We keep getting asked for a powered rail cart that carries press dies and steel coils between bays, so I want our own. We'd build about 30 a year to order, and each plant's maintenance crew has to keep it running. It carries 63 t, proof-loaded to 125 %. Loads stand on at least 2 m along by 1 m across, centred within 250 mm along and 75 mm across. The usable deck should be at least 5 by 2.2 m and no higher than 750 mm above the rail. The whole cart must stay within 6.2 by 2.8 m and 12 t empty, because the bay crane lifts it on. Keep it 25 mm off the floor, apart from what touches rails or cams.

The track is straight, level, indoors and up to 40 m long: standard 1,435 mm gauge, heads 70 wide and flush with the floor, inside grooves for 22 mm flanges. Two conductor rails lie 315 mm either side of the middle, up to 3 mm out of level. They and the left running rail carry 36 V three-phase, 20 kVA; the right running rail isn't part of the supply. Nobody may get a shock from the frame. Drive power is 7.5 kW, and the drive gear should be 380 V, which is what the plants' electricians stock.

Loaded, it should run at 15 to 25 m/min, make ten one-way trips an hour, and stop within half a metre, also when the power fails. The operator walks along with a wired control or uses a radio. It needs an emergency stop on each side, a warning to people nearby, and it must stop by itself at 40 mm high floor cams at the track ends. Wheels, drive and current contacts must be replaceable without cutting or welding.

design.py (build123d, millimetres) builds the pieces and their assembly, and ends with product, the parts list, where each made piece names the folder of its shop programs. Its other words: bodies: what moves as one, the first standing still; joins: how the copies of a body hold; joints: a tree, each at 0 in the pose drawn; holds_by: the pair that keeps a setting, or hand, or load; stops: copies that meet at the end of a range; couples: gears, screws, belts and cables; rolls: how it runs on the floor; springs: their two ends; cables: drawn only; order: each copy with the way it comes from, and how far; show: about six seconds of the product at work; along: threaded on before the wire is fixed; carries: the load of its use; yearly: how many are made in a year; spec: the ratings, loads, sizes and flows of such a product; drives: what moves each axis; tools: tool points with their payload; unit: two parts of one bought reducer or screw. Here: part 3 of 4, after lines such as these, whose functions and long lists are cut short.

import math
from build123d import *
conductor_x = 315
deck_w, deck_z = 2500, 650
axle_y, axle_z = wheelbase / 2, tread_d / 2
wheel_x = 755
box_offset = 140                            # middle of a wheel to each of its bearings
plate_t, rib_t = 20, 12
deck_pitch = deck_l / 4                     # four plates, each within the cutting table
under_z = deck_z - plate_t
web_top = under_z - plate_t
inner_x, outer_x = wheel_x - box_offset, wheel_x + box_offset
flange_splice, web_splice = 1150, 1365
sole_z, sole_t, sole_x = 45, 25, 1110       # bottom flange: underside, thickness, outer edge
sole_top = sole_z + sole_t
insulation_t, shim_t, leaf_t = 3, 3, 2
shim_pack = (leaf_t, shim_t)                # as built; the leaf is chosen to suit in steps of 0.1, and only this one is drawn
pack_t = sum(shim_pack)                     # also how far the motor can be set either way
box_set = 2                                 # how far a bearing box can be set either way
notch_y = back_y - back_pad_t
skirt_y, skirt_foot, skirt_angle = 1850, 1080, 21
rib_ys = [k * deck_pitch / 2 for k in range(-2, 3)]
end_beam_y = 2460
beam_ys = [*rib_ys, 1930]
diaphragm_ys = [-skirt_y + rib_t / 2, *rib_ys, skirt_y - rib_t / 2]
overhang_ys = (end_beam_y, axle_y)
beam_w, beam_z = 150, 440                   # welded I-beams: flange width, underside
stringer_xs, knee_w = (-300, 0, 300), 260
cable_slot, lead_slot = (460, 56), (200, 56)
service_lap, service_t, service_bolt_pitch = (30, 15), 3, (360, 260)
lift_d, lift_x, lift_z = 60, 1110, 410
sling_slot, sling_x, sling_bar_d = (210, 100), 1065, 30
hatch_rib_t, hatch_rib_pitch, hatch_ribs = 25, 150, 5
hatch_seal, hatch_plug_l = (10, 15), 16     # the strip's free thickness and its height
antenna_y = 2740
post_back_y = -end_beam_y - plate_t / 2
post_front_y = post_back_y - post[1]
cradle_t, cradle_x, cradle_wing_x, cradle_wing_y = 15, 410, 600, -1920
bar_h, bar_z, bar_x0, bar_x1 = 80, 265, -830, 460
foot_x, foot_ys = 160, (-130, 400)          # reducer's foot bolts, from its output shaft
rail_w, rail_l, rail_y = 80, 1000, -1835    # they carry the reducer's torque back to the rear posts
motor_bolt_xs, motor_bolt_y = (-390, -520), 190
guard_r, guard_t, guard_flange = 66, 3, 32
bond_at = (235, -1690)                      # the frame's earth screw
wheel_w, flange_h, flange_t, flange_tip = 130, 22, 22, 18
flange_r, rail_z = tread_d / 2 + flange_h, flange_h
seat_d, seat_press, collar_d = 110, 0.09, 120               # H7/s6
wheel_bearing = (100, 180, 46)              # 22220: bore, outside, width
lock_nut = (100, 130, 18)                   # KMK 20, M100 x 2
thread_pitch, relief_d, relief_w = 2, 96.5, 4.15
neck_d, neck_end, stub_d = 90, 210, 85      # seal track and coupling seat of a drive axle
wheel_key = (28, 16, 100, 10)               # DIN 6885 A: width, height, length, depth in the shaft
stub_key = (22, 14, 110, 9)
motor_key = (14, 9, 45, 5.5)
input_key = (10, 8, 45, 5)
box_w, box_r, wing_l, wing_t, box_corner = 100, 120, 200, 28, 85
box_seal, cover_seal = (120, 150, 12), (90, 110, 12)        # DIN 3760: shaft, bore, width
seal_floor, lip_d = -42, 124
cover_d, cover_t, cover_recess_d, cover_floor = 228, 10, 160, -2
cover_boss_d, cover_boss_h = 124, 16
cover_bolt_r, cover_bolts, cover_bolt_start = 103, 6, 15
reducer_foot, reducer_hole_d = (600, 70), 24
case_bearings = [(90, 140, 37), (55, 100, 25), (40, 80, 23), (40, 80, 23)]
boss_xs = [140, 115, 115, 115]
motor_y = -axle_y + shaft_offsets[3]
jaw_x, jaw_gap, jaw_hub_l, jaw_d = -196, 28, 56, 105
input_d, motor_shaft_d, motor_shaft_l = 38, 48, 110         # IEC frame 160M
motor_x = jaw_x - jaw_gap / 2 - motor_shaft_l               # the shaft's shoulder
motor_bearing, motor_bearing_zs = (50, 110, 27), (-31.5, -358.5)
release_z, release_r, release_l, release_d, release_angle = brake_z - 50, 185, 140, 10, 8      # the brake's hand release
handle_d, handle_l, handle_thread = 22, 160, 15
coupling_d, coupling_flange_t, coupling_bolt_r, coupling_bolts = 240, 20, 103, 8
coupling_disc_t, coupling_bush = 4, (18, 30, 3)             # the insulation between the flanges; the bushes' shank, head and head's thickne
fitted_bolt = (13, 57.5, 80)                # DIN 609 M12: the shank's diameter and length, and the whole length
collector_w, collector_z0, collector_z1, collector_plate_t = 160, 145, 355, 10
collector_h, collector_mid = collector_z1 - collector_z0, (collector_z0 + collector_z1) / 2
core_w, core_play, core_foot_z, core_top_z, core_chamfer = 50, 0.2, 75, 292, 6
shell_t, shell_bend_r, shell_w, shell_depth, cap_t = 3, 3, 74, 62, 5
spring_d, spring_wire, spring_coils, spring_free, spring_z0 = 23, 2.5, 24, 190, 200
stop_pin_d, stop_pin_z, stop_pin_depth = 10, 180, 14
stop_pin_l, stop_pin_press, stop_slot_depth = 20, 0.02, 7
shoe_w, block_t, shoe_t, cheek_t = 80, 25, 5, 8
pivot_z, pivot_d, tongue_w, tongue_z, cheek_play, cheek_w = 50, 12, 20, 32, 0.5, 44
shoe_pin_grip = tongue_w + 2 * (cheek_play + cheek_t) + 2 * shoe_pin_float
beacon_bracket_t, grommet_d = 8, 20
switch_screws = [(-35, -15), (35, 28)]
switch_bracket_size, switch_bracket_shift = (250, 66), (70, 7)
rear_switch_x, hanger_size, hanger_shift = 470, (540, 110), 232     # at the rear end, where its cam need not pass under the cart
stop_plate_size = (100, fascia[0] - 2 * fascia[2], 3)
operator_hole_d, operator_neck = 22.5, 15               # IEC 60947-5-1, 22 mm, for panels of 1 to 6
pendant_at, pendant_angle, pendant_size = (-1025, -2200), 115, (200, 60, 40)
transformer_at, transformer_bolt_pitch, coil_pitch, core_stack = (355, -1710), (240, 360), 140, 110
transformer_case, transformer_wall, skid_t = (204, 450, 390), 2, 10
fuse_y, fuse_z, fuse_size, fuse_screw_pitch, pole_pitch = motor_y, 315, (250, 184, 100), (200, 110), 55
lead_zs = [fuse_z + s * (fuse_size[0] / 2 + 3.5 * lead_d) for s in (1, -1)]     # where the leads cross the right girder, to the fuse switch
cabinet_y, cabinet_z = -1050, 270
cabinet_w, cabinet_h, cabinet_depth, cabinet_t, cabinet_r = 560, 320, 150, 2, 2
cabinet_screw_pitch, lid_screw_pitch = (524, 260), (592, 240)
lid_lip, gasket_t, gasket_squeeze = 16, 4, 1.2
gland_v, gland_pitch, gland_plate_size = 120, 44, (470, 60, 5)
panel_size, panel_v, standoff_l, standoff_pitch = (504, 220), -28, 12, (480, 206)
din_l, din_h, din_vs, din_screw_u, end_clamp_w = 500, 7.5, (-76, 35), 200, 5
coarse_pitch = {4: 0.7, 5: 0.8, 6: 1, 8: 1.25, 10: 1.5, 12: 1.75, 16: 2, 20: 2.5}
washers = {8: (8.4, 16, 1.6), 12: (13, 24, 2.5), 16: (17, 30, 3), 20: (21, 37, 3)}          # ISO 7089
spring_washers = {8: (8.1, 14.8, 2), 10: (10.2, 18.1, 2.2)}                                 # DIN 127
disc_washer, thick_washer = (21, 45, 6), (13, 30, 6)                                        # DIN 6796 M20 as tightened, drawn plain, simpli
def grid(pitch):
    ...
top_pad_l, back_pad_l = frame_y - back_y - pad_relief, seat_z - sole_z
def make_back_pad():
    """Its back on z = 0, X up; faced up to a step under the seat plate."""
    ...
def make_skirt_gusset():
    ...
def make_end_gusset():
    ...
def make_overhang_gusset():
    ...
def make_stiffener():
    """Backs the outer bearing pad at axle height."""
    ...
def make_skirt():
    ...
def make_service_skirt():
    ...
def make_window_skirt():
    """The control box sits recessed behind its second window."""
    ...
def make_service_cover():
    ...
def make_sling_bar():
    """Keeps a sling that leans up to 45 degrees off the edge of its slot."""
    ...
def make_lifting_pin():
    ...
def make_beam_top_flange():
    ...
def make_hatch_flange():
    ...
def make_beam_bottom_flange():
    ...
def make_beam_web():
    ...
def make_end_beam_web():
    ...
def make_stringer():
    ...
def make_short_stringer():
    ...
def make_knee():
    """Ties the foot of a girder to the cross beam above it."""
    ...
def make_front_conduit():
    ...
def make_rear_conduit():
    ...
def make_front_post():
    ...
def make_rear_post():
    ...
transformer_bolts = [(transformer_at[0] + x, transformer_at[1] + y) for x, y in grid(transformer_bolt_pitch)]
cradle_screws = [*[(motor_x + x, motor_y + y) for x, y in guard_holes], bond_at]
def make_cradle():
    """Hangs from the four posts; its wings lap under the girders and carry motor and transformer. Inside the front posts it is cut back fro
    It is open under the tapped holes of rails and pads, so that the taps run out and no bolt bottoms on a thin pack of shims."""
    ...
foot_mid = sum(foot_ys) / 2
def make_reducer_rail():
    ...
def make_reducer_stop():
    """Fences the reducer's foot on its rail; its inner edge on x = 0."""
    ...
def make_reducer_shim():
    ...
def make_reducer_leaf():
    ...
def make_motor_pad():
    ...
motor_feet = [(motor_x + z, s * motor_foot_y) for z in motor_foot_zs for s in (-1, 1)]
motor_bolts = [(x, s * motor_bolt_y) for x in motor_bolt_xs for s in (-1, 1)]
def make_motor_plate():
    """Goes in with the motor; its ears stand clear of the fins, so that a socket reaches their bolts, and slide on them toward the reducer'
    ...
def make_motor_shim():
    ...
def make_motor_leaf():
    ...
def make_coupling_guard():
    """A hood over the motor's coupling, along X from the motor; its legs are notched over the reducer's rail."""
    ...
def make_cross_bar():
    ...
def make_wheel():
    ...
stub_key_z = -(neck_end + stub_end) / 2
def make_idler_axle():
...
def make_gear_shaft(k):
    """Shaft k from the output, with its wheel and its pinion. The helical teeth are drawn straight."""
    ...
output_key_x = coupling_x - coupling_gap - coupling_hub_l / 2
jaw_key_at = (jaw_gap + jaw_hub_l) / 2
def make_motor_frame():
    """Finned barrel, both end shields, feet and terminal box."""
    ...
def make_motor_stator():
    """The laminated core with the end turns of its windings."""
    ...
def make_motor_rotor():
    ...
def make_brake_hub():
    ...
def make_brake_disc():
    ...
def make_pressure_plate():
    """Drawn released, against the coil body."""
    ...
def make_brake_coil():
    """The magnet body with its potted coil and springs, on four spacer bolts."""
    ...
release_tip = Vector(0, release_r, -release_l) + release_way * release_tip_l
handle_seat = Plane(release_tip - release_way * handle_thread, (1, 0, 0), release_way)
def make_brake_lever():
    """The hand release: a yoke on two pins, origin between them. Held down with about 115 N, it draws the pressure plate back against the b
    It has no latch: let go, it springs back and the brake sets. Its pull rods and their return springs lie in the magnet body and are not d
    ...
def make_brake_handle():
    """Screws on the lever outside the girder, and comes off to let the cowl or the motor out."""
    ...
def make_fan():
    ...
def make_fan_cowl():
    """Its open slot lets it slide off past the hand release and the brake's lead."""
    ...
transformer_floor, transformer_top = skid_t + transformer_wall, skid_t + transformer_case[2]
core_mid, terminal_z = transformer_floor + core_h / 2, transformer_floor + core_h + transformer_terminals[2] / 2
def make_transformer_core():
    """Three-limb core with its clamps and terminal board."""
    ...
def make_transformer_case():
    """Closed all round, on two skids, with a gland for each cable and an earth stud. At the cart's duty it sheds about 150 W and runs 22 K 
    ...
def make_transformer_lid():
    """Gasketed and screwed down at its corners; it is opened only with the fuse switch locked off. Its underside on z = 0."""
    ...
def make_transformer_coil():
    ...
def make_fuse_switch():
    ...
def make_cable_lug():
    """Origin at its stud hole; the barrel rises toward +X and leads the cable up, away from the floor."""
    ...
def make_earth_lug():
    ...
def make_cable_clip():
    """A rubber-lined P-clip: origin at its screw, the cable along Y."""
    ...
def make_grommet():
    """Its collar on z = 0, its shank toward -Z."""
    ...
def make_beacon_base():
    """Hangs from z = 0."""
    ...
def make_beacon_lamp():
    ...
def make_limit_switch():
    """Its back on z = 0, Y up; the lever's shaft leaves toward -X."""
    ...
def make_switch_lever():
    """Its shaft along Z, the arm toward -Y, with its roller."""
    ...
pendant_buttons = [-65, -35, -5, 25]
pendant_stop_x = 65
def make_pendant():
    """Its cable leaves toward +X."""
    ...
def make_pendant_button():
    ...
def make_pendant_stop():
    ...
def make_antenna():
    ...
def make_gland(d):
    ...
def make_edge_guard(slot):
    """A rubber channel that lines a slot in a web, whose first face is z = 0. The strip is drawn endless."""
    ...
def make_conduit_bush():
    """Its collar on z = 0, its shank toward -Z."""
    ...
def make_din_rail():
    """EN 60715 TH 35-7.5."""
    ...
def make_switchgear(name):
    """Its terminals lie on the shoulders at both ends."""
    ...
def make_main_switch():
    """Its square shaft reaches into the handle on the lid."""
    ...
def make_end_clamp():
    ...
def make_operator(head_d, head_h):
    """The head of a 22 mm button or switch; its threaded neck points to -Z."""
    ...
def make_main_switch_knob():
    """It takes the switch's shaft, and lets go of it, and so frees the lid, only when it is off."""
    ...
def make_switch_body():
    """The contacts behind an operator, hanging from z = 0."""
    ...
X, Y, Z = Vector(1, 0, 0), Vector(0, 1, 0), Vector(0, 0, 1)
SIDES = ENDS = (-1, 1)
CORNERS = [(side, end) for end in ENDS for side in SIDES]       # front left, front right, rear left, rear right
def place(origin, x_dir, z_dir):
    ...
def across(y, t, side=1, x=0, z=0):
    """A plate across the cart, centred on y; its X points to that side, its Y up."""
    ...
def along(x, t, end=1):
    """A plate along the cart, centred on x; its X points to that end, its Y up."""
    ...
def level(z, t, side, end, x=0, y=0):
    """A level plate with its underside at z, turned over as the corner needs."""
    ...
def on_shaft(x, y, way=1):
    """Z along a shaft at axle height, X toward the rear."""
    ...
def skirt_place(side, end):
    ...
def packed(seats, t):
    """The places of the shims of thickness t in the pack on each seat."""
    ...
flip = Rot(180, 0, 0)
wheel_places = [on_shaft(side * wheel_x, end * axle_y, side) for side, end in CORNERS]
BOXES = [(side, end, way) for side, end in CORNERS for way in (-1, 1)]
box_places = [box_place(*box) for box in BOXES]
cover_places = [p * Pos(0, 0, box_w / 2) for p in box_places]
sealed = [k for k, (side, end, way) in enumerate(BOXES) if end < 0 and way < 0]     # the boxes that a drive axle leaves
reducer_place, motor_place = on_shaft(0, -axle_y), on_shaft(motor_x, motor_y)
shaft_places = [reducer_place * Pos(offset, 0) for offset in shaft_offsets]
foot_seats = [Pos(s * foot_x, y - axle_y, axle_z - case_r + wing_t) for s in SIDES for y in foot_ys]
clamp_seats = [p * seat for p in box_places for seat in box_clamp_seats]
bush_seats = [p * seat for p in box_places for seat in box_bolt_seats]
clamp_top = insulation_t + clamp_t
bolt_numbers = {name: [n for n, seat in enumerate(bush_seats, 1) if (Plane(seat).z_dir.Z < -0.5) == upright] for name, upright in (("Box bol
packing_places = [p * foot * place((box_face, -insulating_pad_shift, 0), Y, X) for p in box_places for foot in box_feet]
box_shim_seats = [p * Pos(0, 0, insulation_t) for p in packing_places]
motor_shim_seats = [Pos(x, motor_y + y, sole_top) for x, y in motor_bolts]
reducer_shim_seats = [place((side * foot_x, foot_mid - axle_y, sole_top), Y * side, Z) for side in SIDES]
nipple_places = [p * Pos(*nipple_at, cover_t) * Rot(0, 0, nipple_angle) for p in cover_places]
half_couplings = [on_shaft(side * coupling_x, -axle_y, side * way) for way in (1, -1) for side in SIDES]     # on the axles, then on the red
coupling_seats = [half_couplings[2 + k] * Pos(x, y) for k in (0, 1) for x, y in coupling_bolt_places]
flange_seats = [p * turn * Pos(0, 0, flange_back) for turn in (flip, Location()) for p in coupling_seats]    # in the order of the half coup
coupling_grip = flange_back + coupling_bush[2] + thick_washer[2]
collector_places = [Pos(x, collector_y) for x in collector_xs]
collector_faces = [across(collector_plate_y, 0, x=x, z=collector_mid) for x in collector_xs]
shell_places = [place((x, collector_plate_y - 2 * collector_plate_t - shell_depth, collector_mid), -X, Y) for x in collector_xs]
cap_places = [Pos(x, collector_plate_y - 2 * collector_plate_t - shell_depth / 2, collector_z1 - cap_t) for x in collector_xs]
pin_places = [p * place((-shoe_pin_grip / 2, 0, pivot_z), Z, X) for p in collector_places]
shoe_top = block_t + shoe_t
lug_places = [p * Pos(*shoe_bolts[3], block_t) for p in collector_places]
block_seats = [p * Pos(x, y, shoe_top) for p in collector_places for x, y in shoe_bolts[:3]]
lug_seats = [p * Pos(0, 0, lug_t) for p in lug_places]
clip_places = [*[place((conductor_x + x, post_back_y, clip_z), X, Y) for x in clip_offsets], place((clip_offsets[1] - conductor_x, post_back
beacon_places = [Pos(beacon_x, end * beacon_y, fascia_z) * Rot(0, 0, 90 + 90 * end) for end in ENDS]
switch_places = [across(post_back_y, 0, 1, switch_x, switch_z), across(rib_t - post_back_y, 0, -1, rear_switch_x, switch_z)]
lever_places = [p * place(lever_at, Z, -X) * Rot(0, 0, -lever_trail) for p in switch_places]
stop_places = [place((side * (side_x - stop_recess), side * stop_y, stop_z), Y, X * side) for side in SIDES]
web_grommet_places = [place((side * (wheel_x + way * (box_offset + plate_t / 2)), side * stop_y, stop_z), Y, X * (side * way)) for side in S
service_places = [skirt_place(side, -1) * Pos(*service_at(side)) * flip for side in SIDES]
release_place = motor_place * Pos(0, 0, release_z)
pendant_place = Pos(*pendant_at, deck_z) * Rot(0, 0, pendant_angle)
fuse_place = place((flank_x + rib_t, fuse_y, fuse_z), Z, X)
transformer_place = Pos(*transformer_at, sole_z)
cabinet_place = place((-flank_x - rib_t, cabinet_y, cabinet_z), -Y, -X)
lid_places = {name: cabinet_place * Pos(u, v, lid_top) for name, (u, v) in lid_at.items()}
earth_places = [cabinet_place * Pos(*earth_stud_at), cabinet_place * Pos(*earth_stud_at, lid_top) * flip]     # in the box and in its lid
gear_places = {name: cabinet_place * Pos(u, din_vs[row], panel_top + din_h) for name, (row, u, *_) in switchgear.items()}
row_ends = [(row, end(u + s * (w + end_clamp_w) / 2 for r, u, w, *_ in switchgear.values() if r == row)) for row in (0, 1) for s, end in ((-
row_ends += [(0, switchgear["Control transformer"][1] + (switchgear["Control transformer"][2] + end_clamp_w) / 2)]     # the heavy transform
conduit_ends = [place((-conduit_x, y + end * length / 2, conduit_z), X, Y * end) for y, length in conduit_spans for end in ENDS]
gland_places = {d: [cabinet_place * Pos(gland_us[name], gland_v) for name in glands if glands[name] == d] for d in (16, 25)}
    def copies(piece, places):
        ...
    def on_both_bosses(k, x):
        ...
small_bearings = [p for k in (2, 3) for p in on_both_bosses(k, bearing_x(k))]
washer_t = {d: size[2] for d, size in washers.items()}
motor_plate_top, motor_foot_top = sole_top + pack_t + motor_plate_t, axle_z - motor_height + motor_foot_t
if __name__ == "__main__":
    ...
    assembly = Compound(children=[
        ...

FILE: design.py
        *copies(make_back_pad(), [place((side * (wheel_x + way * box_offset), end * notch_y, sole_z + back_pad_l / 2), Z, Y * end) for side, end, way in BOXES]),  # Back pad
        # skirts and gussets
        skirt_place(*CORNERS[0]) * make_window_skirt(),  # Window skirt-1
        skirt_place(*CORNERS[1]) * make_service_skirt(),  # Service skirt-1
        *copies(make_skirt(), [skirt_place(*corner) for corner in CORNERS[2:]]),  # Skirt
        *copies(make_service_cover(), service_places),  # Service cover
        *copies(make_bolt(8, 12), [p * Pos(x, y, service_t) for p in service_places for x, y in grid(service_bolt_pitch)]),  # Service bolt
        *copies(make_skirt_gusset(), [across(y, rib_t, side) for side in SIDES for y in rib_ys]),  # Skirt gusset
        *copies(make_end_gusset(), [across(end * (skirt_y - plate_t / 2), plate_t, side) for side, end in CORNERS]),  # End gusset
        *copies(make_overhang_gusset(), [across(end * y, rib_t, side) for side, end in CORNERS for y in overhang_ys]),  # Overhang gusset
        *copies(make_stiffener(), [level(axle_z - rib_t / 2, rib_t, side, end) for side, end in CORNERS]),  # Stiffener
        *copies(make_lifting_pin(), [place((side * lift_x, end * skirt_y, lift_z), X, Y * end) for side, end in CORNERS]),  # Lifting pin
        *copies(make_sling_bar(), [place((side * sling_x, end * (skirt_y + sling_bar_d / 2), under_z - sling_bar_d / 2), Y, X) for side, end in CORNERS]),  # Sling bar
        # cross beams
        *copies(make_hatch_flange(), [Pos(0, -end_beam_y, web_top), Pos(0, -deck_pitch, web_top) * Rot(0, 0, 180)]),  # Hatch flange
        *copies(make_beam_top_flange(), [Pos(0, y, web_top) for y in (*beam_ys[1:], end_beam_y)]),  # Beam top flange
        *copies(make_beam_web(), [across(y, plate_t) for y in beam_ys]),  # Beam web
        *copies(make_end_beam_web(), [across(end * end_beam_y, plate_t) for end in ENDS]),  # End beam web
        *copies(make_beam_bottom_flange(), [Pos(0, y, beam_z) for y in beam_ys]),  # Beam bottom flange
        *copies(make_stringer(), [Pos(0, (a + b) / 2) * along(x, plate_t) for a, b in zip(rib_ys, rib_ys[1:]) for x in stringer_xs]),  # Stringer
        *copies(make_short_stringer(), [Pos(0, (beam_ys[-1] + y) / 2) * along(x, plate_t) for y in (deck_pitch, end_beam_y) for x in stringer_xs]),  # Short stringer
        *copies(make_knee(), [across(y, plate_t, side) for y in beam_ys[1:] for side in SIDES]),  # Knee
        conduit_ends[0] * flip * make_front_conduit(),  # Front conduit-1
        conduit_ends[2] * flip * make_rear_conduit(),  # Rear conduit-1
        *copies(make_conduit_bush(), conduit_ends),  # Conduit bush
        *copies(make_edge_guard(cable_slot), [along(-x, plate_t) * Pos(cabinet_y, cabinet_z + gland_v) for x in (inner_x, outer_x)]),  # Edge guard
        *copies(make_edge_guard(lead_slot), [along(x, plate_t) * Pos(fuse_y, z) for x in (inner_x, outer_x) for z in lead_zs]),  # Lead guard
        # cradle and brackets
        *copies(make_front_post(), [Pos(side * conductor_x, post_back_y, sole_z) * Rot(0, 0, 180) for side in SIDES]),  # Front post
        *copies(make_rear_post(), [Pos(side * conductor_x, -deck_pitch, sole_z) for side in SIDES]),  # Rear post
        Pos(0, 0, sole_z - cradle_t) * make_cradle(),  # Cradle-1
        *copies(make_reducer_rail(), [place((side * foot_x, rail_y, sole_z), Y, Z) for side in SIDES]),  # Reducer rail
        *copies(make_reducer_stop(), [across(foot_mid - axle_y - reducer_foot[0] / 2 - box_set - rib_t / 2, rib_t, side, side * (foot_x - rail_w / 2), sole_top) for side in SIDES]),  # Reducer stop
        *copies(make_motor_pad(), [place((x, motor_y, sole_z), Y, Z) for x in motor_bolt_xs]),  # Motor pad
        across(post_front_y - plate_t / 2, plate_t, x=(bar_x0 + bar_x1) / 2, z=bar_z) * make_cross_bar(),  # Cross bar-1
        *copies(make_collector_plate(), collector_faces),  # Collector plate
        *copies(make_beacon_bracket(), beacon_places),  # Beacon bracket
        switch_places[0] * Pos(*switch_bracket_shift, -rib_t) * make_switch_bracket(),  # Switch bracket-1
        switch_places[1] * Pos(0, hanger_shift, -rib_t) * Rot(0, 0, 90) * make_switch_hanger(),  # Switch hanger-1
        fuse_place * Pos(0, 0, -rib_t) * make_fuse_plate(),  # Fuse plate-1
        *copies(make_cabinet_rail(), [cabinet_place * Pos(s * cabinet_screw_pitch[0] / 2, 0, -rib_t) * Rot(0, 0, 90) for s in SIDES]),  # Cabinet rail
        # wheel sets
        *copies(make_wheel(), wheel_places),  # Wheel
        *copies(make_drive_axle(), wheel_places[:2]),  # Drive axle
        *copies(make_idler_axle(), wheel_places[2:]),  # Idler axle
        *copies(make_key(wheel_key), [p * Pos(seat_d / 2 - wheel_key[3], 0) for p in wheel_places]),  # Wheel key
        *copies(make_spacer(), [p * Pos(0, 0, wheel_w / 2) for p in wheel_places]),  # Spacer
        *copies(make_bearing_box(), box_places),  # Bearing box
        *copies(make_lip_seal(box_seal), [p * Pos(0, 0, seal_floor) for p in box_places]),  # Box seal
        *copies(make_outer_ring(wheel_bearing), box_places),  # Wheel bearing outer ring
        *copies(make_inner_ring(wheel_bearing), box_places),  # Wheel bearing inner ring
        *copies(make_lock_nut(), [p * Pos(0, 0, wheel_bearing[2] / 2) for p in box_places]),  # Lock nut
        *copies(make_seal_cover(), [cover_places[k] for k in sealed]),  # Seal cover
        *copies(make_blind_cover(), [p for k, p in enumerate(cover_places) if k not in sealed]),  # Blind cover
        *copies(make_lip_seal(cover_seal), [cover_places[k] * Pos(0, 0, cover_boss_h) * flip for k in sealed]),  # Cover seal
        *copies(make_grease_nipple(), [p for k, p in enumerate(nipple_places) if k not in sealed]),  # Grease nipple
        *copies(make_angled_nipple(), [nipple_places[k] for k in sealed]),  # Angled nipple
        *copies(make_bolt(10, 25), [p * Pos(x, y, cover_t) for p in cover_places for x, y in cover_holes]),  # Cover bolt
        *copies(make_insulating_pad(), packing_places),  # Insulating pad
        *copies(make_box_shim(), packed(box_shim_seats, shim_t)),  # Box shim
        *copies(make_box_leaf(), packed(box_shim_seats, leaf_t)),  # Box leaf
        *copies(make_foot_key(), [p * seat for p in box_places for seat in box_key_seats]),  # Foot key
        *copies(make_insulating_bush(), [p * Pos(0, 0, -wing_t) for p in bush_seats]),  # Insulating bush
        *copies(make_clamp_insulator(), clamp_seats),  # Clamp insulator
        *copies(make_clamp_plate(), [p * Pos(0, 0, insulation_t) for p in clamp_seats]),  # Clamp plate
        *copies(make_sleeve(*disc_washer), [p * Pos(0, 0, clamp_top) for p in bush_seats]),  # Disc washer
        *copies(make_bolt(20, 90), [bush_seats[n - 1] * Pos(0, 0, clamp_top + disc_washer[2]) for n in bolt_numbers["Box bolt"]]),  # Box bolt
        *copies(make_bolt(20, 80), [bush_seats[n - 1] * Pos(0, 0, clamp_top + disc_washer[2]) for n in bolt_numbers["Back bolt"]]),  # Back bolt
        # gear couplings
        *copies(make_key(stub_key), [*[p * Pos(stub_d / 2 - stub_key[3], 0, stub_key_z) for p in wheel_places[:2]], *[reducer_place * Pos(stub_d / 2 - stub_key[3], 0, s * output_key_x) for s in SIDES]]),  # Coupling key
        *copies(make_coupling_hub(), half_couplings),  # Coupling hub
        *copies(make_coupling_sleeve(), half_couplings),  # Coupling sleeve
        *copies(make_coupling_disc(), half_couplings[2:]),  # Coupling disc
        *copies(make_coupling_bush(), flange_seats),  # Coupling bush
        *copies(make_sleeve(*thick_washer), [p * Pos(0, 0, coupling_bush[2]) for p in flange_seats]),  # Coupling washer
        *copies(make_fitted_bolt(), [p * Pos(0, 0, coupling_grip) for p in coupling_seats]),  # Coupling bolt
        *copies(make_nut(12, 18, 10.8, 3.6), [p * flip * Pos(0, 0, coupling_grip) for p in coupling_seats]),  # Coupling nut
        # reducer
        reducer_place * make_lower_case(),  # Reducer lower case-1
        reducer_place * make_upper_case(),  # Reducer upper case-1
        shaft_places[0] * make_gear_shaft(0),  # Output shaft-1
        shaft_places[1] * make_gear_shaft(1),  # Third shaft-1
        shaft_places[2] * make_gear_shaft(2),  # Second shaft-1
        shaft_places[3] * make_gear_shaft(3),  # Input shaft-1
        *copies(make_outer_ring(case_bearings[0]), on_both_bosses(0, bearing_x(0))),  # Output bearing outer ring
        *copies(make_inner_ring(case_bearings[0]), on_both_bosses(0, bearing_x(0))),  # Output bearing inner ring
        *copies(make_outer_ring(case_bearings[1]), on_both_bosses(1, bearing_x(1))),  # Third bearing outer ring
        *copies(make_inner_ring(case_bearings[1]), on_both_bosses(1, bearing_x(1))),  # Third bearing inner ring
        *copies(make_outer_ring(case_bearings[2]), small_bearings),  # Small bearing outer ring
        *copies(make_inner_ring(case_bearings[2]), small_bearings),  # Small bearing inner ring
        *copies(make_case_cover(0, case_bearings[0][0]), on_both_bosses(0, boss_xs[0])),  # Output cover
        *copies(make_case_cover(1), on_both_bosses(1, boss_xs[1])),  # Third shaft cover
        *copies(make_case_cover(2), [*on_both_bosses(2, boss_xs[2]), on_both_bosses(3, boss_xs[3])[1]]),  # Small cover
        on_both_bosses(3, boss_xs[3])[0] * make_case_cover(3, case_bearings[3][0]),  # Input cover-1
        *copies(make_reducer_shim(), packed(reducer_shim_seats, shim_t)),  # Reducer shim

        *copies(make_reducer_leaf(), packed(reducer_shim_seats, leaf_t)),  # Reducer leaf
        *copies(make_sleeve(*washers[20]), foot_seats),  # Washer M20
        *copies(make_bolt(20, 60), [p * Pos(0, 0, washer_t[20]) for p in foot_seats]),  # Reducer bolt
        # motor coupling
        shaft_places[3] * Pos(input_d / 2 - input_key[3], 0, jaw_x + jaw_key_at) * make_key(input_key),  # Input key-1
        on_shaft(jaw_x, motor_y) * make_jaw_hub(input_key, input_d, 0),  # Input jaw hub-1
        on_shaft(jaw_x, motor_y) * make_spider(),  # Spider-1
        on_shaft(jaw_x, motor_y, -1) * make_jaw_hub(motor_key, motor_shaft_d, 45),  # Motor jaw hub-1
        on_shaft(jaw_x - jaw_key_at, motor_y) * Pos(motor_shaft_d / 2 - motor_key[3], 0) * make_key(motor_key),  # Motor key-1
        # brake motor
        motor_place * make_motor_frame(),  # Motor frame-1
        motor_place * make_motor_stator(),  # Motor stator-1
        motor_place * make_motor_rotor(),  # Motor rotor-1
        *copies(make_ball_ring(False), [motor_place * Pos(0, 0, z) for z in motor_bearing_zs]),  # Motor bearing outer ring
        *copies(make_ball_ring(True), [motor_place * Pos(0, 0, z) for z in motor_bearing_zs]),  # Motor bearing inner ring
        motor_place * make_brake_hub(),  # Brake hub-1
        motor_place * make_brake_disc(),  # Brake disc-1
        motor_place * make_pressure_plate(),  # Brake pressure plate-1
        motor_place * make_brake_coil(),  # Brake coil-1
        release_place * make_brake_lever(),  # Brake lever-1
        release_place * Location(handle_seat) * make_brake_handle(),  # Brake handle-1
        motor_place * make_fan(),  # Fan-1
        motor_place * make_fan_cowl(),  # Fan cowl-1
        Pos(0, motor_y, sole_top + pack_t) * make_motor_plate(),  # Motor plate-1
        *copies(make_motor_shim(), packed(motor_shim_seats, shim_t)),  # Motor shim
        *copies(make_motor_leaf(), packed(motor_shim_seats, leaf_t)),  # Motor leaf
        *copies(make_countersunk_screw(60), [Pos(x, motor_y + y, sole_top + pack_t) * flip for x, y in motor_feet]),  # Motor foot screw
        *copies(make_sleeve(*washers[12]), [*[Pos(x, motor_y + y, motor_foot_top) for x, y in motor_feet], *[Pos(x, y, sole_z + skid_t) for x, y in transformer_bolts]]),  # Washer M12
        *copies(make_nut(12, 18, 10.8, 3.6), [Pos(x, motor_y + y, motor_foot_top + washer_t[12]) for x, y in motor_feet]),  # Motor foot nut
        *copies(make_sleeve(*washers[16]), [Pos(x, motor_y + y, motor_plate_top) for x, y in motor_bolts]),  # Washer M16
        *copies(make_bolt(16, 45), [Pos(x, motor_y + y, motor_plate_top + washer_t[16]) for x, y in motor_bolts]),  # Motor plate bolt
        Pos(motor_x, motor_y, sole_z) * make_coupling_guard(),  # Coupling guard-1
        *copies(make_cap_screw(8, 16), [Pos(x, y, sole_z + guard_t) for x, y in cradle_screws[:-1]]),  # Guard screw
        # collectors
        *copies(make_insulating_sheet(), [p * Pos(0, 0, collector_plate_t) for p in collector_faces]),  # Insulating sheet
        *copies(make_collector_shell(), shell_places),  # Collector shell
        *copies(make_shell_cap(), cap_places),  # Shell cap
        *copies(make_liner(), [p * Pos(0, -collector_h / 2, shell_t) for p in shell_places]),  # Liner
        *copies(make_pan_screw(4.8, 16), [p * Pos(0, 0, cap_t) for p in cap_places]),  # Liner screw
        *copies(make_bolt(8, 25), [p * Pos(x, y, 2 * collector_plate_t + shell_t) for p in collector_faces for x, y in collector_bolts]),  # Collector bolt
        *copies(make_collector_core(), collector_places),  # Collector core
        *copies(make_collector_spring(), [p * Pos(0, 0, spring_z0) for p in collector_places]),  # Collector spring
        *copies(make_pin(stop_pin_d, stop_pin_l), [p * place((0, core_w / 2 - stop_pin_depth, stop_pin_z), X, Y) for p in collector_places]),  # Stop pin
        *copies(make_shoe_plate(), [p * Pos(0, 0, block_t) for p in collector_places]),  # Shoe plate
        *copies(make_shoe_cheek(), [p * place((s * (tongue_w / 2 + cheek_play), 0, shoe_top), Y * s, X * s) for p in collector_places for s in SIDES]),  # Shoe cheek
        *copies(make_shoe_pin(), pin_places),  # Shoe pin
        *copies(make_e_clip(), [p * Pos(0, 0, shoe_pin_grip + 0.1) for p in pin_places]),  # Shoe clip
        *copies(make_contact_block(), collector_places),  # Contact block
        *copies(make_cable_lug(), lug_places),  # Cable lug
        *copies(make_sleeve(*spring_washers[8]), block_seats),  # Block washer
        *copies(make_bolt(8, 20), [p * Pos(0, 0, spring_washers[8][2]) for p in block_seats]),  # Block bolt
        *copies(make_sleeve(*spring_washers[10]), lug_seats),  # Spring washer
        *copies(make_bolt(10, 20), [p * Pos(0, 0, spring_washers[10][2]) for p in lug_seats]),  # Lug bolt
        *copies(make_cable_clip(), clip_places),  # Cable clip
        *copies(make_cap_screw(6, 10), [p * Pos(0, 0, 2) for p in clip_places]),  # Clip screw
        # supply
        fuse_place * make_fuse_switch(),  # Fuse switch-1
        *copies(make_cap_screw(8, 20), [fuse_place * Pos(x, y, 10) for x, y in fuse_screws]),  # Fuse screw
        transformer_place * make_transformer_core(),  # Transformer core-1
        *copies(make_transformer_coil(), [transformer_place * Pos(0, k * coil_pitch, core_mid) for k in (-1, 0, 1)]),  # Transformer coil
        transformer_place * make_transformer_case(),  # Transformer case-1
        transformer_place * Pos(0, 0, transformer_top) * make_transformer_lid(),  # Transformer lid-1
        *copies(make_bolt(12, 25), [Pos(x, y, sole_z + skid_t + washer_t[12]) for x, y in transformer_bolts]),  # Transformer bolt
        Pos(*bond_at, sole_z) * Rot(0, 0, -90) * make_earth_lug(),  # Earth lug-1
        Pos(*bond_at, sole_z + 1) * make_cap_screw(8, 12),  # Earth screw-1
        # control box
        cabinet_place * make_control_box(),  # Control box-1
        *copies(make_box_end(), [cabinet_place * place((s * (cabinet_w / 2 - cabinet_t), 0, 0), Y * s, X * s) for s in SIDES]),  # Box end
        cabinet_place * Pos(0, 0, wall_depth) * make_box_rim(),  # Box rim-1
        cabinet_place * Pos(0, gland_v, -gland_plate_size[2]) * make_gland_plate(),  # Gland plate-1
        *copies(make_gland(16), gland_places[16]),  # Gland M16
        *copies(make_gland(25), gland_places[25]),  # Gland M25
        *copies(make_cap_screw(8, 12), [cabinet_place * Pos(x, y, cabinet_t) for x, y in grid(cabinet_screw_pitch)]),  # Cabinet screw
        *copies(make_sleeve(5, 7.1, standoff_l), [cabinet_place * Pos(x, y) for x, y in standoffs]),  # Standoff
        *copies(make_sleeve(0, 6, 16), earth_places),  # Earth stud
        *copies(make_nut(6, 10, 5.2), [p * Pos(0, 0, cabinet_t) for p in earth_places]),  # Earth nut
        cabinet_place * Pos(0, panel_v, standoff_l) * make_panel(),  # Panel-1
        *copies(make_pan_screw(5, 10), [cabinet_place * Pos(x, y, panel_top) for x, y in standoffs]),  # Panel screw
        *copies(make_rail_nut(), [cabinet_place * Pos(x, y + panel_v, standoff_l) * flip for x, y in din_screws]),  # Rail nut
        *copies(make_din_rail(), [cabinet_place * Pos(0, v, panel_top) for v in din_vs]),  # DIN rail
        *copies(make_pan_screw(4, 6), [cabinet_place * Pos(x, y + panel_v, panel_top + 1) for x, y in din_screws]),  # Rail screw
        gear_places["Control transformer"] * make_switchgear("Control transformer"),  # Control transformer-1
        gear_places["Control fuse"] * make_switchgear("Control fuse"),  # Control fuse-1
        gear_places["Secondary fuse"] * make_switchgear("Secondary fuse"),  # Secondary fuse-1
        gear_places["Insulation monitor"] * make_switchgear("Insulation monitor"),  # Insulation monitor-1
        gear_places["Phase monitor"] * make_switchgear("Phase monitor"),  # Phase monitor-1
        gear_places["Brake fuse"] * make_switchgear("Brake fuse"),  # Brake fuse-1
        gear_places["Brake contactor"] * make_switchgear("Brake contactor"),  # Brake contactor-1
        gear_places["Brake rectifier"] * make_switchgear("Brake rectifier"),  # Brake rectifier-1
        gear_places["Soft starter"] * make_switchgear("Soft starter"),  # Soft starter-1
        gear_places["Reverse contactor"] * make_switchgear("Reverse contactor"),  # Reverse contactor-1
        gear_places["Forward contactor"] * make_switchgear("Forward contactor"),  # Forward contactor-1
        gear_places["Main contactor"] * make_switchgear("Main contactor"),  # Main contactor-1
        gear_places["Motor breaker"] * make_switchgear("Motor breaker"),  # Motor breaker-1
        gear_places["Radio receiver"] * make_switchgear("Radio receiver"),  # Radio receiver-1
        gear_places["Terminal strip"] * make_switchgear("Terminal strip"),  # Terminal strip-1
        gear_places["Main switch"] * make_main_switch(),  # Main switch-1
        *copies(make_end_clamp(), [cabinet_place * Pos(u, din_vs[row], panel_top + din_h) for row, u in row_ends]),  # End clamp
        cabinet_place * Pos(0, 0, lid_top - cabinet_t - gasket_t) * make_box_gasket(),  # Box gasket-1
        cabinet_place * Pos(0, 0, lid_top) * flip * make_box_lid(),  # Box lid-1
        *copies(make_pan_screw(6, 10), [cabinet_place * Pos(x, y, lid_top) for x, y in lid_screws]),  # Lid screw
        *copies(make_operator(40, 30), [lid_places["Stop button"], *stop_places]),  # Stop button
        *copies(make_switch_body(), [lid_places["Stop button"] * Pos(0, 0, -cabinet_t), *[p * Pos(0, 0, -stop_plate_size[2]) for p in stop_places]]),  # Stop contacts
        lid_places["Reset button"] * make_operator(24, 16),  # Reset button-1
        lid_places["Reset button"] * Pos(0, 0, -cabinet_t) * make_switch_body(),  # Reset contacts-1
        lid_places["Selector"] * make_operator(28, 24),  # Selector knob-1
        lid_places["Selector"] * Pos(0, 0, -cabinet_t) * make_switch_body(),  # Selector contacts-1
        lid_places["Main switch"] * make_main_switch_knob(),  # Main switch knob-1
        lid_places["Main switch"] * Pos(0, 0, -cabinet_t) * flip * make_nut(22, 28, 6),  # Knob nut-1
        lid_places["Pendant gland"] * make_gland(20),  # Pendant gland-1
        lid_places["Pendant gland"] * Pos(0, 0, -cabinet_t) * flip * make_nut(20, 26, 6),  # Gland nut-1
        # pendant, beacons, switches
        pendant_place * make_pendant(),  # Pendant-1
        *copies(make_pendant_button(), [pendant_place * Pos(x, 0, pendant_size[2]) for x in pendant_buttons]),  # Pendant button
        pendant_place * Pos(pendant_stop_x, 0, pendant_size[2]) * make_pendant_stop(),  # Pendant stop-1
        Pos(0, antenna_y, deck_z) * make_antenna(),  # Antenna-1
        *copies(make_beacon_base(), beacon_places),  # Beacon base
        *copies(make_beacon_lamp(), beacon_places),  # Beacon lamp
        *copies(make_cap_screw(6, 12), [p * Pos(x, y, -4) * flip for p in beacon_places for x, y in beacon_screws]),  # Beacon screw
        *copies(make_grommet(), [*[p * Pos(0, 0, beacon_bracket_t) for p in beacon_places], *web_grommet_places]),  # Grommet
        *copies(make_limit_switch(), switch_places),  # Limit switch
        *copies(make_switch_lever(), lever_places),  # Switch lever
        *copies(make_cap_screw(6, 20), [p * Pos(x, y, 10) for p in switch_places for x, y in switch_screws]),  # Switch screw
    ])
    assembly.position = (0, 0, rail_z)


# ================================================================ pieces
RED, BLACK, GREEN, GREY = "#c8321e paint", "#16191a paint", "#24403a paint", "#b9bcb8 paint"
STEEL, LAMINATE, ALLOY = "mild steel S235", "phenolic laminate", "alloy steel 42CrMo4"


def made(material, finish, *names):
    return {name: {"folder": name.lower().replace(" ", "_"), "material": material, "finish": finish} for name in names}


def bought(what, finish, material, grams, *threads):
    return {"bought": what, "finish": finish, "material": material, "grams": grams, **({"threads": list(threads)} if threads else {})}


def unit(what, parts):
    """The parts of one bought unit: name: (finish, material, grams)."""
    return {name: bought(what, *part) for name, part in parts.items()}


def thread(male, d, pitch, z0, z1):
    return {"male": male, "d": d, "pitch": pitch, "from": [0, 0, z0], "to": [0, 0, z1]}


def panel_unit(what, head, body):
    """A switch for a 22 mm hole: its head in front of the lid screws into its contacts behind it."""
    return {head[0]: bought(what, f"{head[1]} plastic", "PA6", head[2], thread(True, 22, 1, 0, -operator_neck)),
            body[0]: bought(what, "black plastic", "PA6 V0", body[1], thread(False, 22, 1, 0, -operator_neck))}


def standard(finish, **parts):
    return {name.replace("_", " "): {"bought": size, "finish": finish} for name, size in parts.items()}


def steel_part(grams):
    return "steel", "steel", grams


reducer_parts = {"Reducer lower case": (GREEN, "cast iron", 78000), "Reducer upper case": (GREEN, "cast iron", 42000), "Output shaft": steel_part(80000),
                 "Third shaft": steel_part(30000), "Second shaft": steel_part(16000), "Input shaft": steel_part(3200),
                 "Output bearing outer ring": steel_part(800), "Output bearing inner ring": steel_part(1300), "Third bearing outer ring": steel_part(300),
                 "Third bearing inner ring": steel_part(540), "Small bearing outer ring": steel_part(190), "Small bearing inner ring": steel_part(340),
                 "Output cover": (GREEN, "cast iron", 1300), "Third shaft cover": (GREEN, "cast iron", 800), "Small cover": (GREEN, "cast iron", 600), "Input cover": (GREEN, "cast iron", 550)}
MOTOR_PAINT = "#2c4a44 paint"
release_thread = {**thread(True, release_d, coarse_pitch[release_d], 0, 0), "from": [round(v, 2) for v in handle_seat.origin], "to": [round(v, 2) for v in release_tip]}
motor_parts = {"Motor frame": (MOTOR_PAINT, "cast iron", 52000), "Motor stator": ("copper", "steel", 42000), "Motor rotor": steel_part(40000),
               "Motor bearing outer ring": steel_part(500), "Motor bearing inner ring": steel_part(570), "Brake hub": ("blackened steel", "steel", 250),
               "Brake disc": ("#4a3b34 plastic", "friction lining", 500), "Brake pressure plate": steel_part(2200), "Brake coil": ("zinc steel", "steel", 8500),
               "Brake lever": ("zinc steel", "steel", 500, release_thread), "Fan": ("#1d2a44 plastic", "PP", 300), "Fan cowl": (MOTOR_PAINT, "steel", 3400)}
MAIN_SWITCH = "3-pole main switch 380 V 40 A, DIN rail, with terminal shrouds, shaft and lockable door-interlock handle"
switchgear_ratings = {"Control transformer": ("control transformer 380/36 V 160 VA, DIN rail", 2600), "Control fuse": ("2-pole fuse holder with 1 A aM fuses, DIN rail", 120),
                      "Secondary fuse": ("1-pole fuse holder with 4 A gG fuse, DIN rail", 60), "Brake fuse": ("2-pole fuse holder with 1 A gG fuses, DIN rail", 120),
                      "Phase monitor": ("phase failure and undervoltage relay 380 V, 70 %, 2 s delay, self-resetting, DIN rail", 150),
                      "Insulation monitor": ("insulation monitoring relay IEC 61557-8 for unearthed 400 V systems, trips at 40 kOhm, 24-240 V supply, DIN rail", 140),
                      "Brake contactor": ("2-pole modular contactor 400 V 16 A, 24-60 V coil, DIN rail", 130), "Brake rectifier": ("brake rectifier 380 V AC to 170 V DC 1 A, DIN rail", 100),
                      "Soft starter": ("soft starter 380 V 25 A, 24-60 V control supply, with run input, run relay and fault relay, DIN rail", 600),
                      "Reverse contactor": ("3-pole contactor 32 A AC-3, 24-60 V coil, interlocked, DIN rail", 400),
                      "Forward contactor": ("3-pole contactor 32 A AC-3, 24-60 V coil, with interlock block, DIN rail", 420), "Main contactor": ("3-pole contactor 32 A AC-3, 24-60 V coil, DIN rail", 400),
                      "Motor breaker": ("motor protection circuit breaker with overload trip 17-23 A, DIN rail", 350), "Radio receiver": ("radio remote control 433 MHz: 36 V receiver with stop relay, DIN rail, and handset with four buttons and stop", 300),
                      "Terminal strip": ("two-level terminal strip 4 mm2, 56 ways, DIN rail", 900),
                      "Main switch": (MAIN_SWITCH, 220)}
pieces = {
    **made(STEEL, RED, "Front deck plate", "Deck plate", "Rear deck plate", "Hatch cover", "Hatch rib", "End plate", "Side channel", "Top flange", "Motor web", "End web",
           "Slotted web", "Middle web", "Diaphragm", "Short diaphragm", "Bottom flange", "Seat plate", "Top pad", "Back pad", "Window skirt", "Skirt", "Skirt gusset",
           "End gusset", "Overhang gusset", "Stiffener", "Lifting pin", "Hatch flange", "Beam top flange", "Beam web", "End beam web", "Beam bottom flange", "Front conduit",
           "Rear conduit", "Front post", "Rear post", "Cradle", "Reducer rail", "Motor pad", "Cross bar", "Beacon bracket", "Fuse plate", "Cabinet rail", "Motor plate",
           "Stringer", "Short stringer", "Knee", "Coupling guard", "Lead web", "Middle flange", "Service skirt", "Service cover", "Sling bar", "Switch hanger",
           "End lobe", "Stop plate", "Reducer stop"),
    **made(STEEL, BLACK, "Collector plate", "Switch bracket", "Collector shell", "Shell cap", "Shoe plate", "Shoe cheek", "Blind cover", "Seal cover", "Clamp plate"),
    **made(ALLOY, "#6b6e70 steel", "Wheel"),
    **made(ALLOY, "steel", "Drive axle", "Idler axle"),
    **made("steel C45", "steel", "Spacer"),
    **made("ductile iron", BLACK, "Bearing box"),
    **made(LAMINATE, "#2a211b plastic", "Insulating pad", "Clamp insulator", "Insulating bush", "Insulating sheet", "Foot key"),
    **made("acetal (POM)", "black plastic", "Liner"),
    **made(STEEL, "zinc steel", "Collector core"),
    **made("steel C45", "zinc steel", "Shoe pin"),
    **made("spring steel", "blackened steel", "Collector spring"),
    **made("brass C360", "brass", "Contact block"),
    **made("steel DC01", GREY, "Control box", "Box end", "Box lid"),
    **made(STEEL, GREY, "Gland plate", "Box rim"),
    **made("foam", "black rubber", "Box gasket"),
    **made("galvanised steel DX51D", "zinc steel", "Panel", "Box shim", "Box leaf", "Reducer shim", "Reducer leaf", "Motor shim", "Motor leaf"),
    **standard("zinc steel", Hatch_screw="ISO10642 M12x35", Motor_foot_screw="ISO10642 M12x60", Washer_M12="ISO7089 M12", Motor_foot_nut="ISO7040 M12", Washer_M16="ISO7089 M16",
               Motor_plate_bolt="ISO4017 M16x45", Liner_screw="TAPPING 4.8x16", Collector_bolt="ISO4017 M8x25", Stop_pin="ISO2338 10x20", Shoe_clip="DIN6799 9",
               Hatch_plug=f"ISO4026 M16x{hatch_plug_l}", Service_bolt="ISO4017 M8x12", Fuse_screw="ISO4762 M8x20", Transformer_bolt="ISO4017 M12x25", Cabinet_screw="ISO4762 M8x12",
               Standoff="STANDOFF M5x12", Earth_stud="STUD M6x16", Earth_nut="ISO4032 M6", Panel_screw="ISO7045 M5x10", Rail_screw="ISO7045 M4x6",
               Lid_screw="ISO7045 M6x10", Beacon_screw="ISO4762 M6x12", Switch_screw="ISO4762 M6x20", Guard_screw="ISO4762 M8x16", Clip_screw="ISO4762 M6x10",
               Earth_screw="ISO4762 M8x12", Rail_nut="CLINCH M4"),
    **standard("blackened steel", Cover_bolt="ISO4017 M10x25", Washer_M20="ISO7089 M20", Box_bolt="ISO4017 M20x90", Coupling_nut="ISO7040 M12",
               Back_bolt="ISO4017 M20x80", Reducer_bolt="ISO4017 M20x60"),
    **standard("brass", Block_bolt="ISO4017 M8x20", Lug_bolt="ISO4017 M10x20"),
    "Coupling bolt": bought("fitted bolt DIN 609 M12x80, 8.8", "blackened steel", "steel", 95, thread(True, 12, coarse_pitch[12], -fitted_bolt[1], -fitted_bolt[2])),
    "Coupling washer": bought("thick washer DIN 7349 M12", "blackened steel", "steel", 27),
    "Disc washer": bought("conical spring washer DIN 6796 M20", "blackened steel", "spring steel", 49),
    "Wheel key": bought("parallel key DIN 6885 A 28x16x100", *steel_part(330)),
    "Coupling key": bought("parallel key DIN 6885 A 22x14x110", *steel_part(255)),
    "Input key": bought("parallel key DIN 6885 A 10x8x45", *steel_part(27)),
    "Motor key": bought("parallel key DIN 6885 A 14x9x45", *steel_part(42)),
    **unit("spherical roller bearing 22220 100x180x46", {"Wheel bearing outer ring": steel_part(1800), "Wheel bearing inner ring": steel_part(3100)}),
    "Lock nut": bought("self-locking shaft nut KMK 20, M100x2", *steel_part(700), thread(False, lock_nut[0], thread_pitch, 0, lock_nut[2])),
    "Box seal": bought("radial shaft seal DIN 3760 120x150x12", "black rubber", "rubber NBR", 110),
    "Cover seal": bought("radial shaft seal DIN 3760 90x110x12", "black rubber", "rubber NBR", 55),
    "Grease nipple": bought("grease nipple DIN 71412 M8x1", "zinc steel", "steel", 5, thread(True, 8, 1, 0, -6)),
    "Angled nipple": bought("grease nipple DIN 71412 C 90 degrees M8x1", "zinc steel", "steel", 9, thread(True, 8, 1, 0, -6)),
    **unit("crowned gear coupling half, electrically insulated type, 7100 N m, bore 85", {"Coupling hub": ("blackened steel", "steel", 6000), "Coupling sleeve": (BLACK, "steel", 8800)}),
    "Coupling disc": bought("glass-epoxy centre disc of the insulated gear coupling", "#2a211b plastic", LAMINATE, 330),
    "Coupling bush": bought("glass-epoxy bolt bush of the insulated gear coupling", "#2a211b plastic", LAMINATE, 8),
    **unit("three-stage helical reducer, ratio 74.5, 8500 N m, two output ends", reducer_parts),
    "Input jaw hub": bought("jaw coupling hub size 48, bore 38", "blackened steel", "steel", 3600),
    "Motor jaw hub": bought("jaw coupling hub size 48, bore 48", "blackened steel", "steel", 3300),
    "Spider": bought("jaw coupling spider size 48, 525 N m", "#d8402a plastic", "TPU", 110),
    **unit("crane-duty brake motor 160M, 380 V 7.5 kW 940 rpm, 80 N m spring-applied brake with spring-return hand release", motor_parts),
    "Brake handle": bought("cylindrical handle 22 x 160, M10", "red plastic", "PA6-GF30", 80, thread(False, release_d, coarse_pitch[release_d], 0, handle_thread + 3)),
    "Cable lug": bought("compression lug 95 mm2 M10, 45 degrees", "tin", "copper", 90),
    "Spring washer": bought("spring lock washer DIN 127 M10, pressed flat", "zinc steel", "spring steel", 3),
    "Block washer": bought("spring lock washer DIN 127 M8, pressed flat", "zinc steel", "spring steel", 2),
    "Cable clip": bought("rubber-lined P-clip DIN 3016 20 mm", "zinc steel", "steel", 14),
    "Earth lug": bought("crimp ring lug 10 mm2 M8", "tin", "copper", 4),
    "Grommet": bought("push-in cable bush 20 mm", "black rubber", "rubber EPDM", 3),
    "Fuse switch": bought("3-pole fuse switch NH1 with 250 A fuses, padlockable", "#34373a plastic", "PBT-GF30 V0", 3800),
    **unit("three-phase dry transformer 36/380-400 V 20 kVA in a closed steel case, IP54", {"Transformer core": (BLACK, "steel", 102000), "Transformer coil": ("copper", "copper", 20000),
                                                                                            "Transformer case": (BLACK, "steel", 12000), "Transformer lid": (BLACK, "steel", 1800)}),
    "Gland M16": bought("cable gland M16x1.5", "black plastic", "PA6", 8, thread(True, 16, 1.5, 0, -10)),
    "Gland M25": bought("cable gland M25x1.5", "black plastic", "PA6", 18, thread(True, 25, 1.5, 0, -10)),
    "Pendant gland": bought("cable gland M20x1.5", "black plastic", "PA6", 12, thread(True, 20, 1.5, 0, -10)),
    "Gland nut": bought("gland lock nut M20x1.5", "black plastic", "PA6", 3, thread(False, 20, 1.5, 0, 6)),
    "Edge guard": bought("edge protector strip for 20 mm plate, 1 m", "black rubber", "rubber EPDM", 110),
    "Lead guard": bought("edge protector strip for 20 mm plate, 0.5 m", "black rubber", "rubber EPDM", 55),
    "Hatch seal": bought("self-adhesive sponge rubber seal strip 10 x 15, 4.5 m", "black rubber", "foam", 110),
    "Conduit bush": bought("conduit end bush DN32", "black plastic", "HDPE", 6),
    "End clamp": bought("DIN rail end clamp, 5 wide", "grey plastic", "PA6 V0", 6),
    "DIN rail": bought("DIN rail TH 35-7.5, 500 long", "zinc steel", "steel", 180),
    **{name: bought(what, "#d9dad4 plastic", "PA6 V0", grams) for name, (what, grams) in switchgear_ratings.items()},
    **panel_unit("emergency stop 22 mm, latching, 1 NC, 6 A, sealed contacts IP67", ("Stop button", "red", 30), ("Stop contacts", 35)),
    **panel_unit("push button 22 mm, 1 NO, 6 A", ("Reset button", "blue", 15), ("Reset contacts", 35)),
    **panel_unit("selector switch 22 mm, 2 positions, 2 changeover contacts, 6 A", ("Selector knob", "black", 20), ("Selector contacts", 45)),
    "Main switch knob": bought(MAIN_SWITCH, "red plastic", "PA6", 40, thread(True, 22, 1, 0, -operator_neck)),
    "Knob nut": bought(MAIN_SWITCH, "black plastic", "PA6", 3, thread(False, 22, 1, 0, 6)),
    **unit("pendant 36 V, four buttons and emergency stop", {"Pendant": ("#f07820 plastic", "ABS", 420), "Pendant button": ("#f07820 plastic", "ABS", 4), "Pendant stop": ("red plastic", "ABS", 12)}),
    "Antenna": bought("stub antenna 433 MHz, M16x1.5", "#f05a20 plastic", "TPU", 40, thread(True, 16, 1.5, 0, -24)),
    **unit("warning beacon with sounder 36 V 10 W", {"Beacon base": ("white plastic", "ABS", 380), "Beacon lamp": ("red plastic", "PC", 90)}),
    **unit("roller lever limit switch, 10 A, spring return", {"Limit switch": ("#dcdcd6 paint", "aluminium", 1300), "Switch lever": ("#dcdcd6 paint", "steel", 130)}),
}


# ================================================================ the frame's welds (MAG fillets and butts) and its order, built deck down
def some(name, *numbers):
    return [f"{name}-{k}" for k in numbers]


def every(name, count):
    return some(name, *range(1, count + 1))


def put(names, way=None, travel=None):
    names = [names] if isinstance(names, str) else list(names)
    return {"put": names, **({"from": list(way), "travel": travel} if way is not None else {})}


def through(names, *path):
    return {"put": [names] if isinstance(names, str) else list(names), "path": [list(move) for move in path]}


def group(name, *steps):
    return {"group": name, "steps": list(steps)}


def spliced(middle, ends, travel):
    """Three plates, butt-welded through from both faces on the bench, go on the frame as one."""
    run = f"run of {middle.lower()}"
    return [group(run, put(middle), *[put(name, Y * end, 50) for name, end in zip(ends, ENDS)]), put(f"@{run}", -Z, travel)]


def joined(how, name, *others):
    return [[name, other, how] for other in others]


def sided(name, side):
    return f"{name}-{SIDES.index(side) + 1}"


def corner(name, side, end):
    return f"{name}-{CORNERS.index((side, end)) + 1}"


decks = ["Front deck plate-1", "Deck plate-1", "Deck plate-2", "Rear deck plate-1"]
end_webs = dict(zip(BOXES, every("Motor web", 2) + every("Lead web", 2) + every("End web", 4)))
middle_webs = {(-1, -1): "Slotted web-1", (-1, 1): "Slotted web-2", (1, -1): "Middle web-1", (1, 1): "Middle web-2"}
skirts = dict(zip(CORNERS, ["Window skirt-1", "Service skirt-1", *every("Skirt", 2)]))
beams = list(zip([-end_beam_y, *beam_ys, end_beam_y], [*every("Hatch flange", 2), *every("Beam top flange", 6)], ["End beam web-1", *every("Beam web", 6), "End beam web-2"]))


def end_of(y):
    return 1 if y > 0 else -1


def deck_over(y):
    return decks[int(y // deck_pitch) + 2]


def web_at(side, way, y):
    return middle_webs[side, way] if abs(y) < web_splice else end_webs[side, end_of(y), way]


def flange_at(side, y):
    return sided("Middle flange", side) if abs(y) < flange_splice else corner("Bottom flange", side, end_of(y))


joins = [[a, b, "weld"] for a, b in zip(decks, decks[1:])]
for k, (side, end) in enumerate(CORNERS, 1):
    top, sole, seat, gusset, channel_here, end_plate = sided("Top flange", side), f"Bottom flange-{k}", f"Seat plate-{k}", f"End gusset-{k}", sided("Side channel", side), sided("End plate", end)
    webs, outer_web, end_deck = [end_webs[side, end, way] for way in SIDES], end_webs[side, end, 1], deck_over(end * axle_y)
    joins += joined("weld", top, end_deck, deck_over(end), *webs, f"Short diaphragm-{k}")
    joins += [[web, middle_webs[side, way], "weld"] for web, way in zip(webs, SIDES)]
    joins += joined("weld", f"Short diaphragm-{k}", *webs) + joined("weld", seat, *webs) + joined("weld", end_plate, *webs, channel_here)
    joins += joined("weld", f"End lobe-{k}", end_plate, seat, *webs)
    joins += joined("weld", sole, *webs, *[middle_webs[side, way] for way in SIDES], gusset, flange_at(side, 0))
    joins += joined("weld", channel_here, end_deck, deck_over(end), gusset) + joined("weld", gusset, outer_web, end_deck, f"Lifting pin-{k}", f"Sling bar-{k}")
    joins += joined("weld", skirts[side, end], sole, flange_at(side, 0), channel_here, gusset) + joined("weld", f"Stiffener-{k}", outer_web, gusset)
    for n, web in zip((2 * k - 1, 2 * k), webs):
        joins += joined("weld", f"Top pad-{n}", seat) + joined("weld", f"Back pad-{n}", web, seat, sole) + joined("weld", f"Overhang gusset-{n}", outer_web, end_deck, channel_here)
for s, side in enumerate(SIDES):
    joins += [[sided(name, side), middle_webs[side, way], "weld"] for name in ("Top flange", "Middle flange") for way in SIDES] + [[skirts[side, -1], skirts[side, 1], "weld"]]
    joins += joined("weld", f"End plate-{s + 1}", deck_over(side * axle_y)) + [[sided(a, side), sided(b, side), "weld"] for a, b in (("Stop plate", "Side channel"), ("Reducer stop", "Reducer rail"))]
    for n, y in enumerate(diaphragm_ys, 1 + s * len(diaphragm_ys)):
        joins += joined("weld", f"Diaphragm-{n}", web_at(side, 1, y), web_at(side, -1, y), sided("Top flange", side))
    for n, y in enumerate(rib_ys, 1 + s * len(rib_ys)):
        joins += joined("weld", f"Skirt gusset-{n}", web_at(side, 1, y), deck_over(y), flange_at(side, y))
    joins += joined("weld", f"Front post-{s + 1}", "End beam web-1", "Hatch flange-1", "Cradle-1", "Cross bar-1")
    joins += joined("weld", f"Rear post-{s + 1}", "Beam bottom flange-1", "Cradle-1")
    joins += joined("weld", "Cradle-1", corner("Bottom flange", side, -1), f"Reducer rail-{s + 1}", f"Motor pad-{s + 1}")
    joins += joined("weld", f"Beacon bracket-{s + 1}", f"End plate-{s + 1}") + joined("weld", f"Cabinet rail-{s + 1}", "Slotted web-2")
for y, flange, web in beams:
    joins += joined("weld", flange, deck_over(y), web) + joined("weld", web, *[web_at(side, -1, y) for side in SIDES])
joins += [[f"Beam bottom flange-{k}", f"Beam web-{k}", "weld"] for k in range(1, len(beam_ys) + 1)]
stringers = every("Stringer", 12) + every("Short stringer", 6)
for n, name in enumerate(stringers):
    (y0, _, web0), (y1, _, web1) = beams[1 + n // 3:3 + n // 3]
    joins += joined("weld", name, web0, web1, deck_over((y0 + y1) / 2))
for n, (y, side) in enumerate((y, side) for y in beam_ys[1:] for side in SIDES):
    joins += joined("weld", f"Knee-{n + 1}", web_at(side, -1, y), f"Beam bottom flange-{2 + n // 2}")
joins += joined("weld", "Front conduit-1", "End beam web-1", "Beam web-1") + joined("weld", "Rear conduit-1", "Beam web-2", "Beam web-4", "End beam web-2")
joins += joined("weld", "Cross bar-1", *every("Collector plate", 3)) + joined("weld", "Fuse plate-1", end_webs[1, -1, 1])
joins += [["Switch bracket-1", "Front post-1", "weld"], ["Switch hanger-1", "End beam web-2", "weld"]] + joined("weld", "Hatch cover-1", *every("Hatch rib", hatch_ribs))
joins += joined("weld", "Control box-1", "Gland plate-1", "Box rim-1", *every("Box end", 2)) + joined("weld", "Box rim-1", *every("Box end", 2))

UP, DOWN = Z, -Z
frame_order = [
    put(decks[0]), *[put(deck, Y, 100) for deck in decks[1:]],
    put(every("Top flange", 2), DOWN, 100),
    put([flange for _, flange, _ in beams], DOWN, 100),
    *[step for way in (1, -1) for step in (
        *[step for side in SIDES for step in spliced(middle_webs[side, way], [end_webs[side, end, way] for end in ENDS], 700)],
        *[put(every("Diaphragm", 14) + every("Short diaphragm", 4), DOWN, 700)] * (way > 0))],
    put([web for _, _, web in beams], DOWN, 700), put(stringers, DOWN, 600), put(every("Beam bottom flange", 6), DOWN, 500), put(every("Knee", 10), DOWN, 500),
    put("Fuse plate-1", DOWN, 600),
    put("Front conduit-1", -Y, 1300), put("Rear conduit-1", Y, 3500),
    put(every("Skirt gusset", 10) + every("End gusset", 4) + every("Overhang gusset", 8), DOWN, 700), put(every("Sling bar", 4), DOWN, 700),
    *[put(some("Lifting pin", *pair), Y * end, 100) for end, pair in zip(ENDS, ((1, 2), (3, 4)))],
    *[step for k, side in enumerate(SIDES, 1) for step in (group(f"side {k}", put(f"Side channel-{k}"), put(f"Stop plate-{k}", X * -side, 60)), put(f"@side {k}", X * side, 150))],
    *[step for k, end in enumerate(ENDS, 1) for step in (group(f"end {k}", put(f"End plate-{k}"), put(some("End lobe", 2 * k - 1, 2 * k), DOWN, 50)), put(f"@end {k}", Y * end, 100))],
    put(every("Seat plate", 4), DOWN, 400), put(every("Back pad", 8), DOWN, 400), put(every("Top pad", 8), DOWN, 400), put(every("Stiffener", 4), DOWN, 300),
    put(every("Cabinet rail", 2), DOWN, 450), put(every("Beacon bracket", 2), DOWN, 500), put("Switch hanger-1", DOWN, 600),
    *[step for side in SIDES for step in spliced(flange_at(side, 0), [flange_at(side, end * skirt_y) for end in ENDS], 100)],
    *[put(skirts[side, end], X * side, 250) for side, end in CORNERS],
    put(every("Front post", 2) + every("Rear post", 2), DOWN, 650),
    group("cradle", put("Cradle-1"), put(every("Reducer rail", 2) + every("Motor pad", 2), UP, 50), put(every("Reducer stop", 2), UP, 50)), put("@cradle", DOWN, 100),
    put("Cross bar-1", -Y, 400), put(every("Collector plate", 3), -Y, 400), put("Switch bracket-1", Y, 100),
]

# ================================================================ running gear and drive
# Screws in tapped steel go in with medium thread locker, which the joins don't list
# The M20 bolts of the boxes take 160 N m, 40 kN; that flattens their disc washers by 0.4, so the laminate's creep of 0.02 costs a twentieth of it.
# The couplings' fitted bolts work in shear, and their lock nuts take only 15 N m.
# The faced pads are the datum: the boxes' leaves true each axle within 0.2 mrad, the reducer is shimmed to the drive axles, and the motor, in place, to its input shaft.
# The brake is set and relined through the left service window; for towing, a second man holds its handle down there. Reducer and motor are changed through the hatch:
#   unscrew that handle, slide the motor back 30 off its jaws, unbolt the gear couplings, and lift the reducer, then the motor.
axles = [*every("Drive axle", 2), *every("Idler axle", 2)]
blind = [k for k in range(len(BOXES)) if k not in sealed]
covers = {**dict(zip(sealed, every("Seal cover", 2))), **dict(zip(blind, every("Blind cover", 6)))}
nipples = {**dict(zip(sealed, every("Angled nipple", 2))), **dict(zip(blind, every("Grease nipple", 6)))}
box_bolts = {n: f"{name}-{k}" for name, numbers in bolt_numbers.items() for k, n in enumerate(numbers, 1)}

def turning_with(k):
    """What turns with wheel k."""
    return [f"Wheel-{k}", axles[k - 1], f"Wheel key-{k}", f"Spacer-{k}", *some("Wheel bearing inner ring", 2 * k - 1, 2 * k), *some("Lock nut", 2 * k - 1, 2 * k)]


def pack_names(owner, seats, n):
    """The shims on seat n of so many, from the first laid to the last."""
    return [f"{owner} {'shim' if t == shim_t else 'leaf'}-{n + seats * shim_pack[:k].count(t)}" for k, t in enumerate(shim_pack)]


def half_coupling_steps(k, way):
    bushes = some("Coupling bush", *range(coupling_bolts * (k - 1) + 1, coupling_bolts * k + 1))
    return [put(f"Coupling key-{k}", Y, 40), group(f"half coupling {k}", put([f"Coupling hub-{k}", f"Coupling sleeve-{k}"]), put(bushes, -way, 140)), put(f"@half coupling {k}", way, 150)]


def wheel_set_steps(k):
    side, end = CORNERS[k - 1]
    steps = [put(axles[k - 1]), put(f"Wheel key-{k}", Y, 40), put(f"Wheel-{k}", X * side, 300), put(f"Spacer-{k}", X * side, 150)]
    for n, way in ((2 * k - 1, -1), (2 * k, 1)):
        out = X * (side * way)
        steps += [put(f"Bearing box-{n}", out, 300), put(f"Box seal-{n}", out, 300), put([f"Wheel bearing outer ring-{n}", f"Wheel bearing inner ring-{n}"], out, 300),
                  put(f"Lock nut-{n}", out, 250), put(covers[n - 1], out, 250), *[put(f"Cover seal-{k}", out, 200)] * (n - 1 in sealed),
                  put([*some("Cover bolt", *range(cover_bolts * (n - 1) + 1, cover_bolts * n + 1)), nipples[n - 1]], out, 40)]
        steps += [put(name, Plane(packing_places[m - 1]).z_dir, 20) for m in (2 * n - 1, 2 * n) for name in (f"Foot key-{m}", f"Insulating pad-{m}", *pack_names("Box", len(packing_places), m))]
    return steps + (half_coupling_steps(k, X * -side) if end < 0 else [])


def foot_bolting():
    """On each foot of the boxes: two bushes, insulator, clamp plate, two disc washers and two bolts."""
    ways, steps = {}, []
    for m, seat in enumerate(clamp_seats, 1):
        ways.setdefault(tuple(round(v) for v in Plane(seat).z_dir), []).append(m)
    for way, feet in ways.items():
        holes = [n for m in feet for n in (2 * m - 1, 2 * m)]
        steps += [put(some("Insulating bush", *holes), way, 40), put(some("Clamp insulator", *feet), way, 20), put(some("Clamp plate", *feet), way, 20),
                  put(some("Disc washer", *holes), way, 20), put([box_bolts[n] for n in holes], way, 100)]
    return steps


def coupling_bolting(k, side):
    """Disc, washers, bolts and nuts of the coupling on that side; the bolts go in from the reducer's flange."""
    first, steps = coupling_bolts * k, [put(f"Coupling disc-{k + 1}", UP, 600)]
    for name, start, travel in (("Coupling washer", first + 2 * coupling_bolts, -10), ("Coupling bolt", first, -85), ("Coupling washer", first, 30), ("Coupling nut", first, 30)):
        for end in ENDS:
            numbers = [start + n for n, (y, _) in enumerate(coupling_bolt_places, 1) if y * end > 0]
            steps.append(through(some(name, *numbers), X * (side * travel), Y * (110 * end), UP * 600))
    return steps
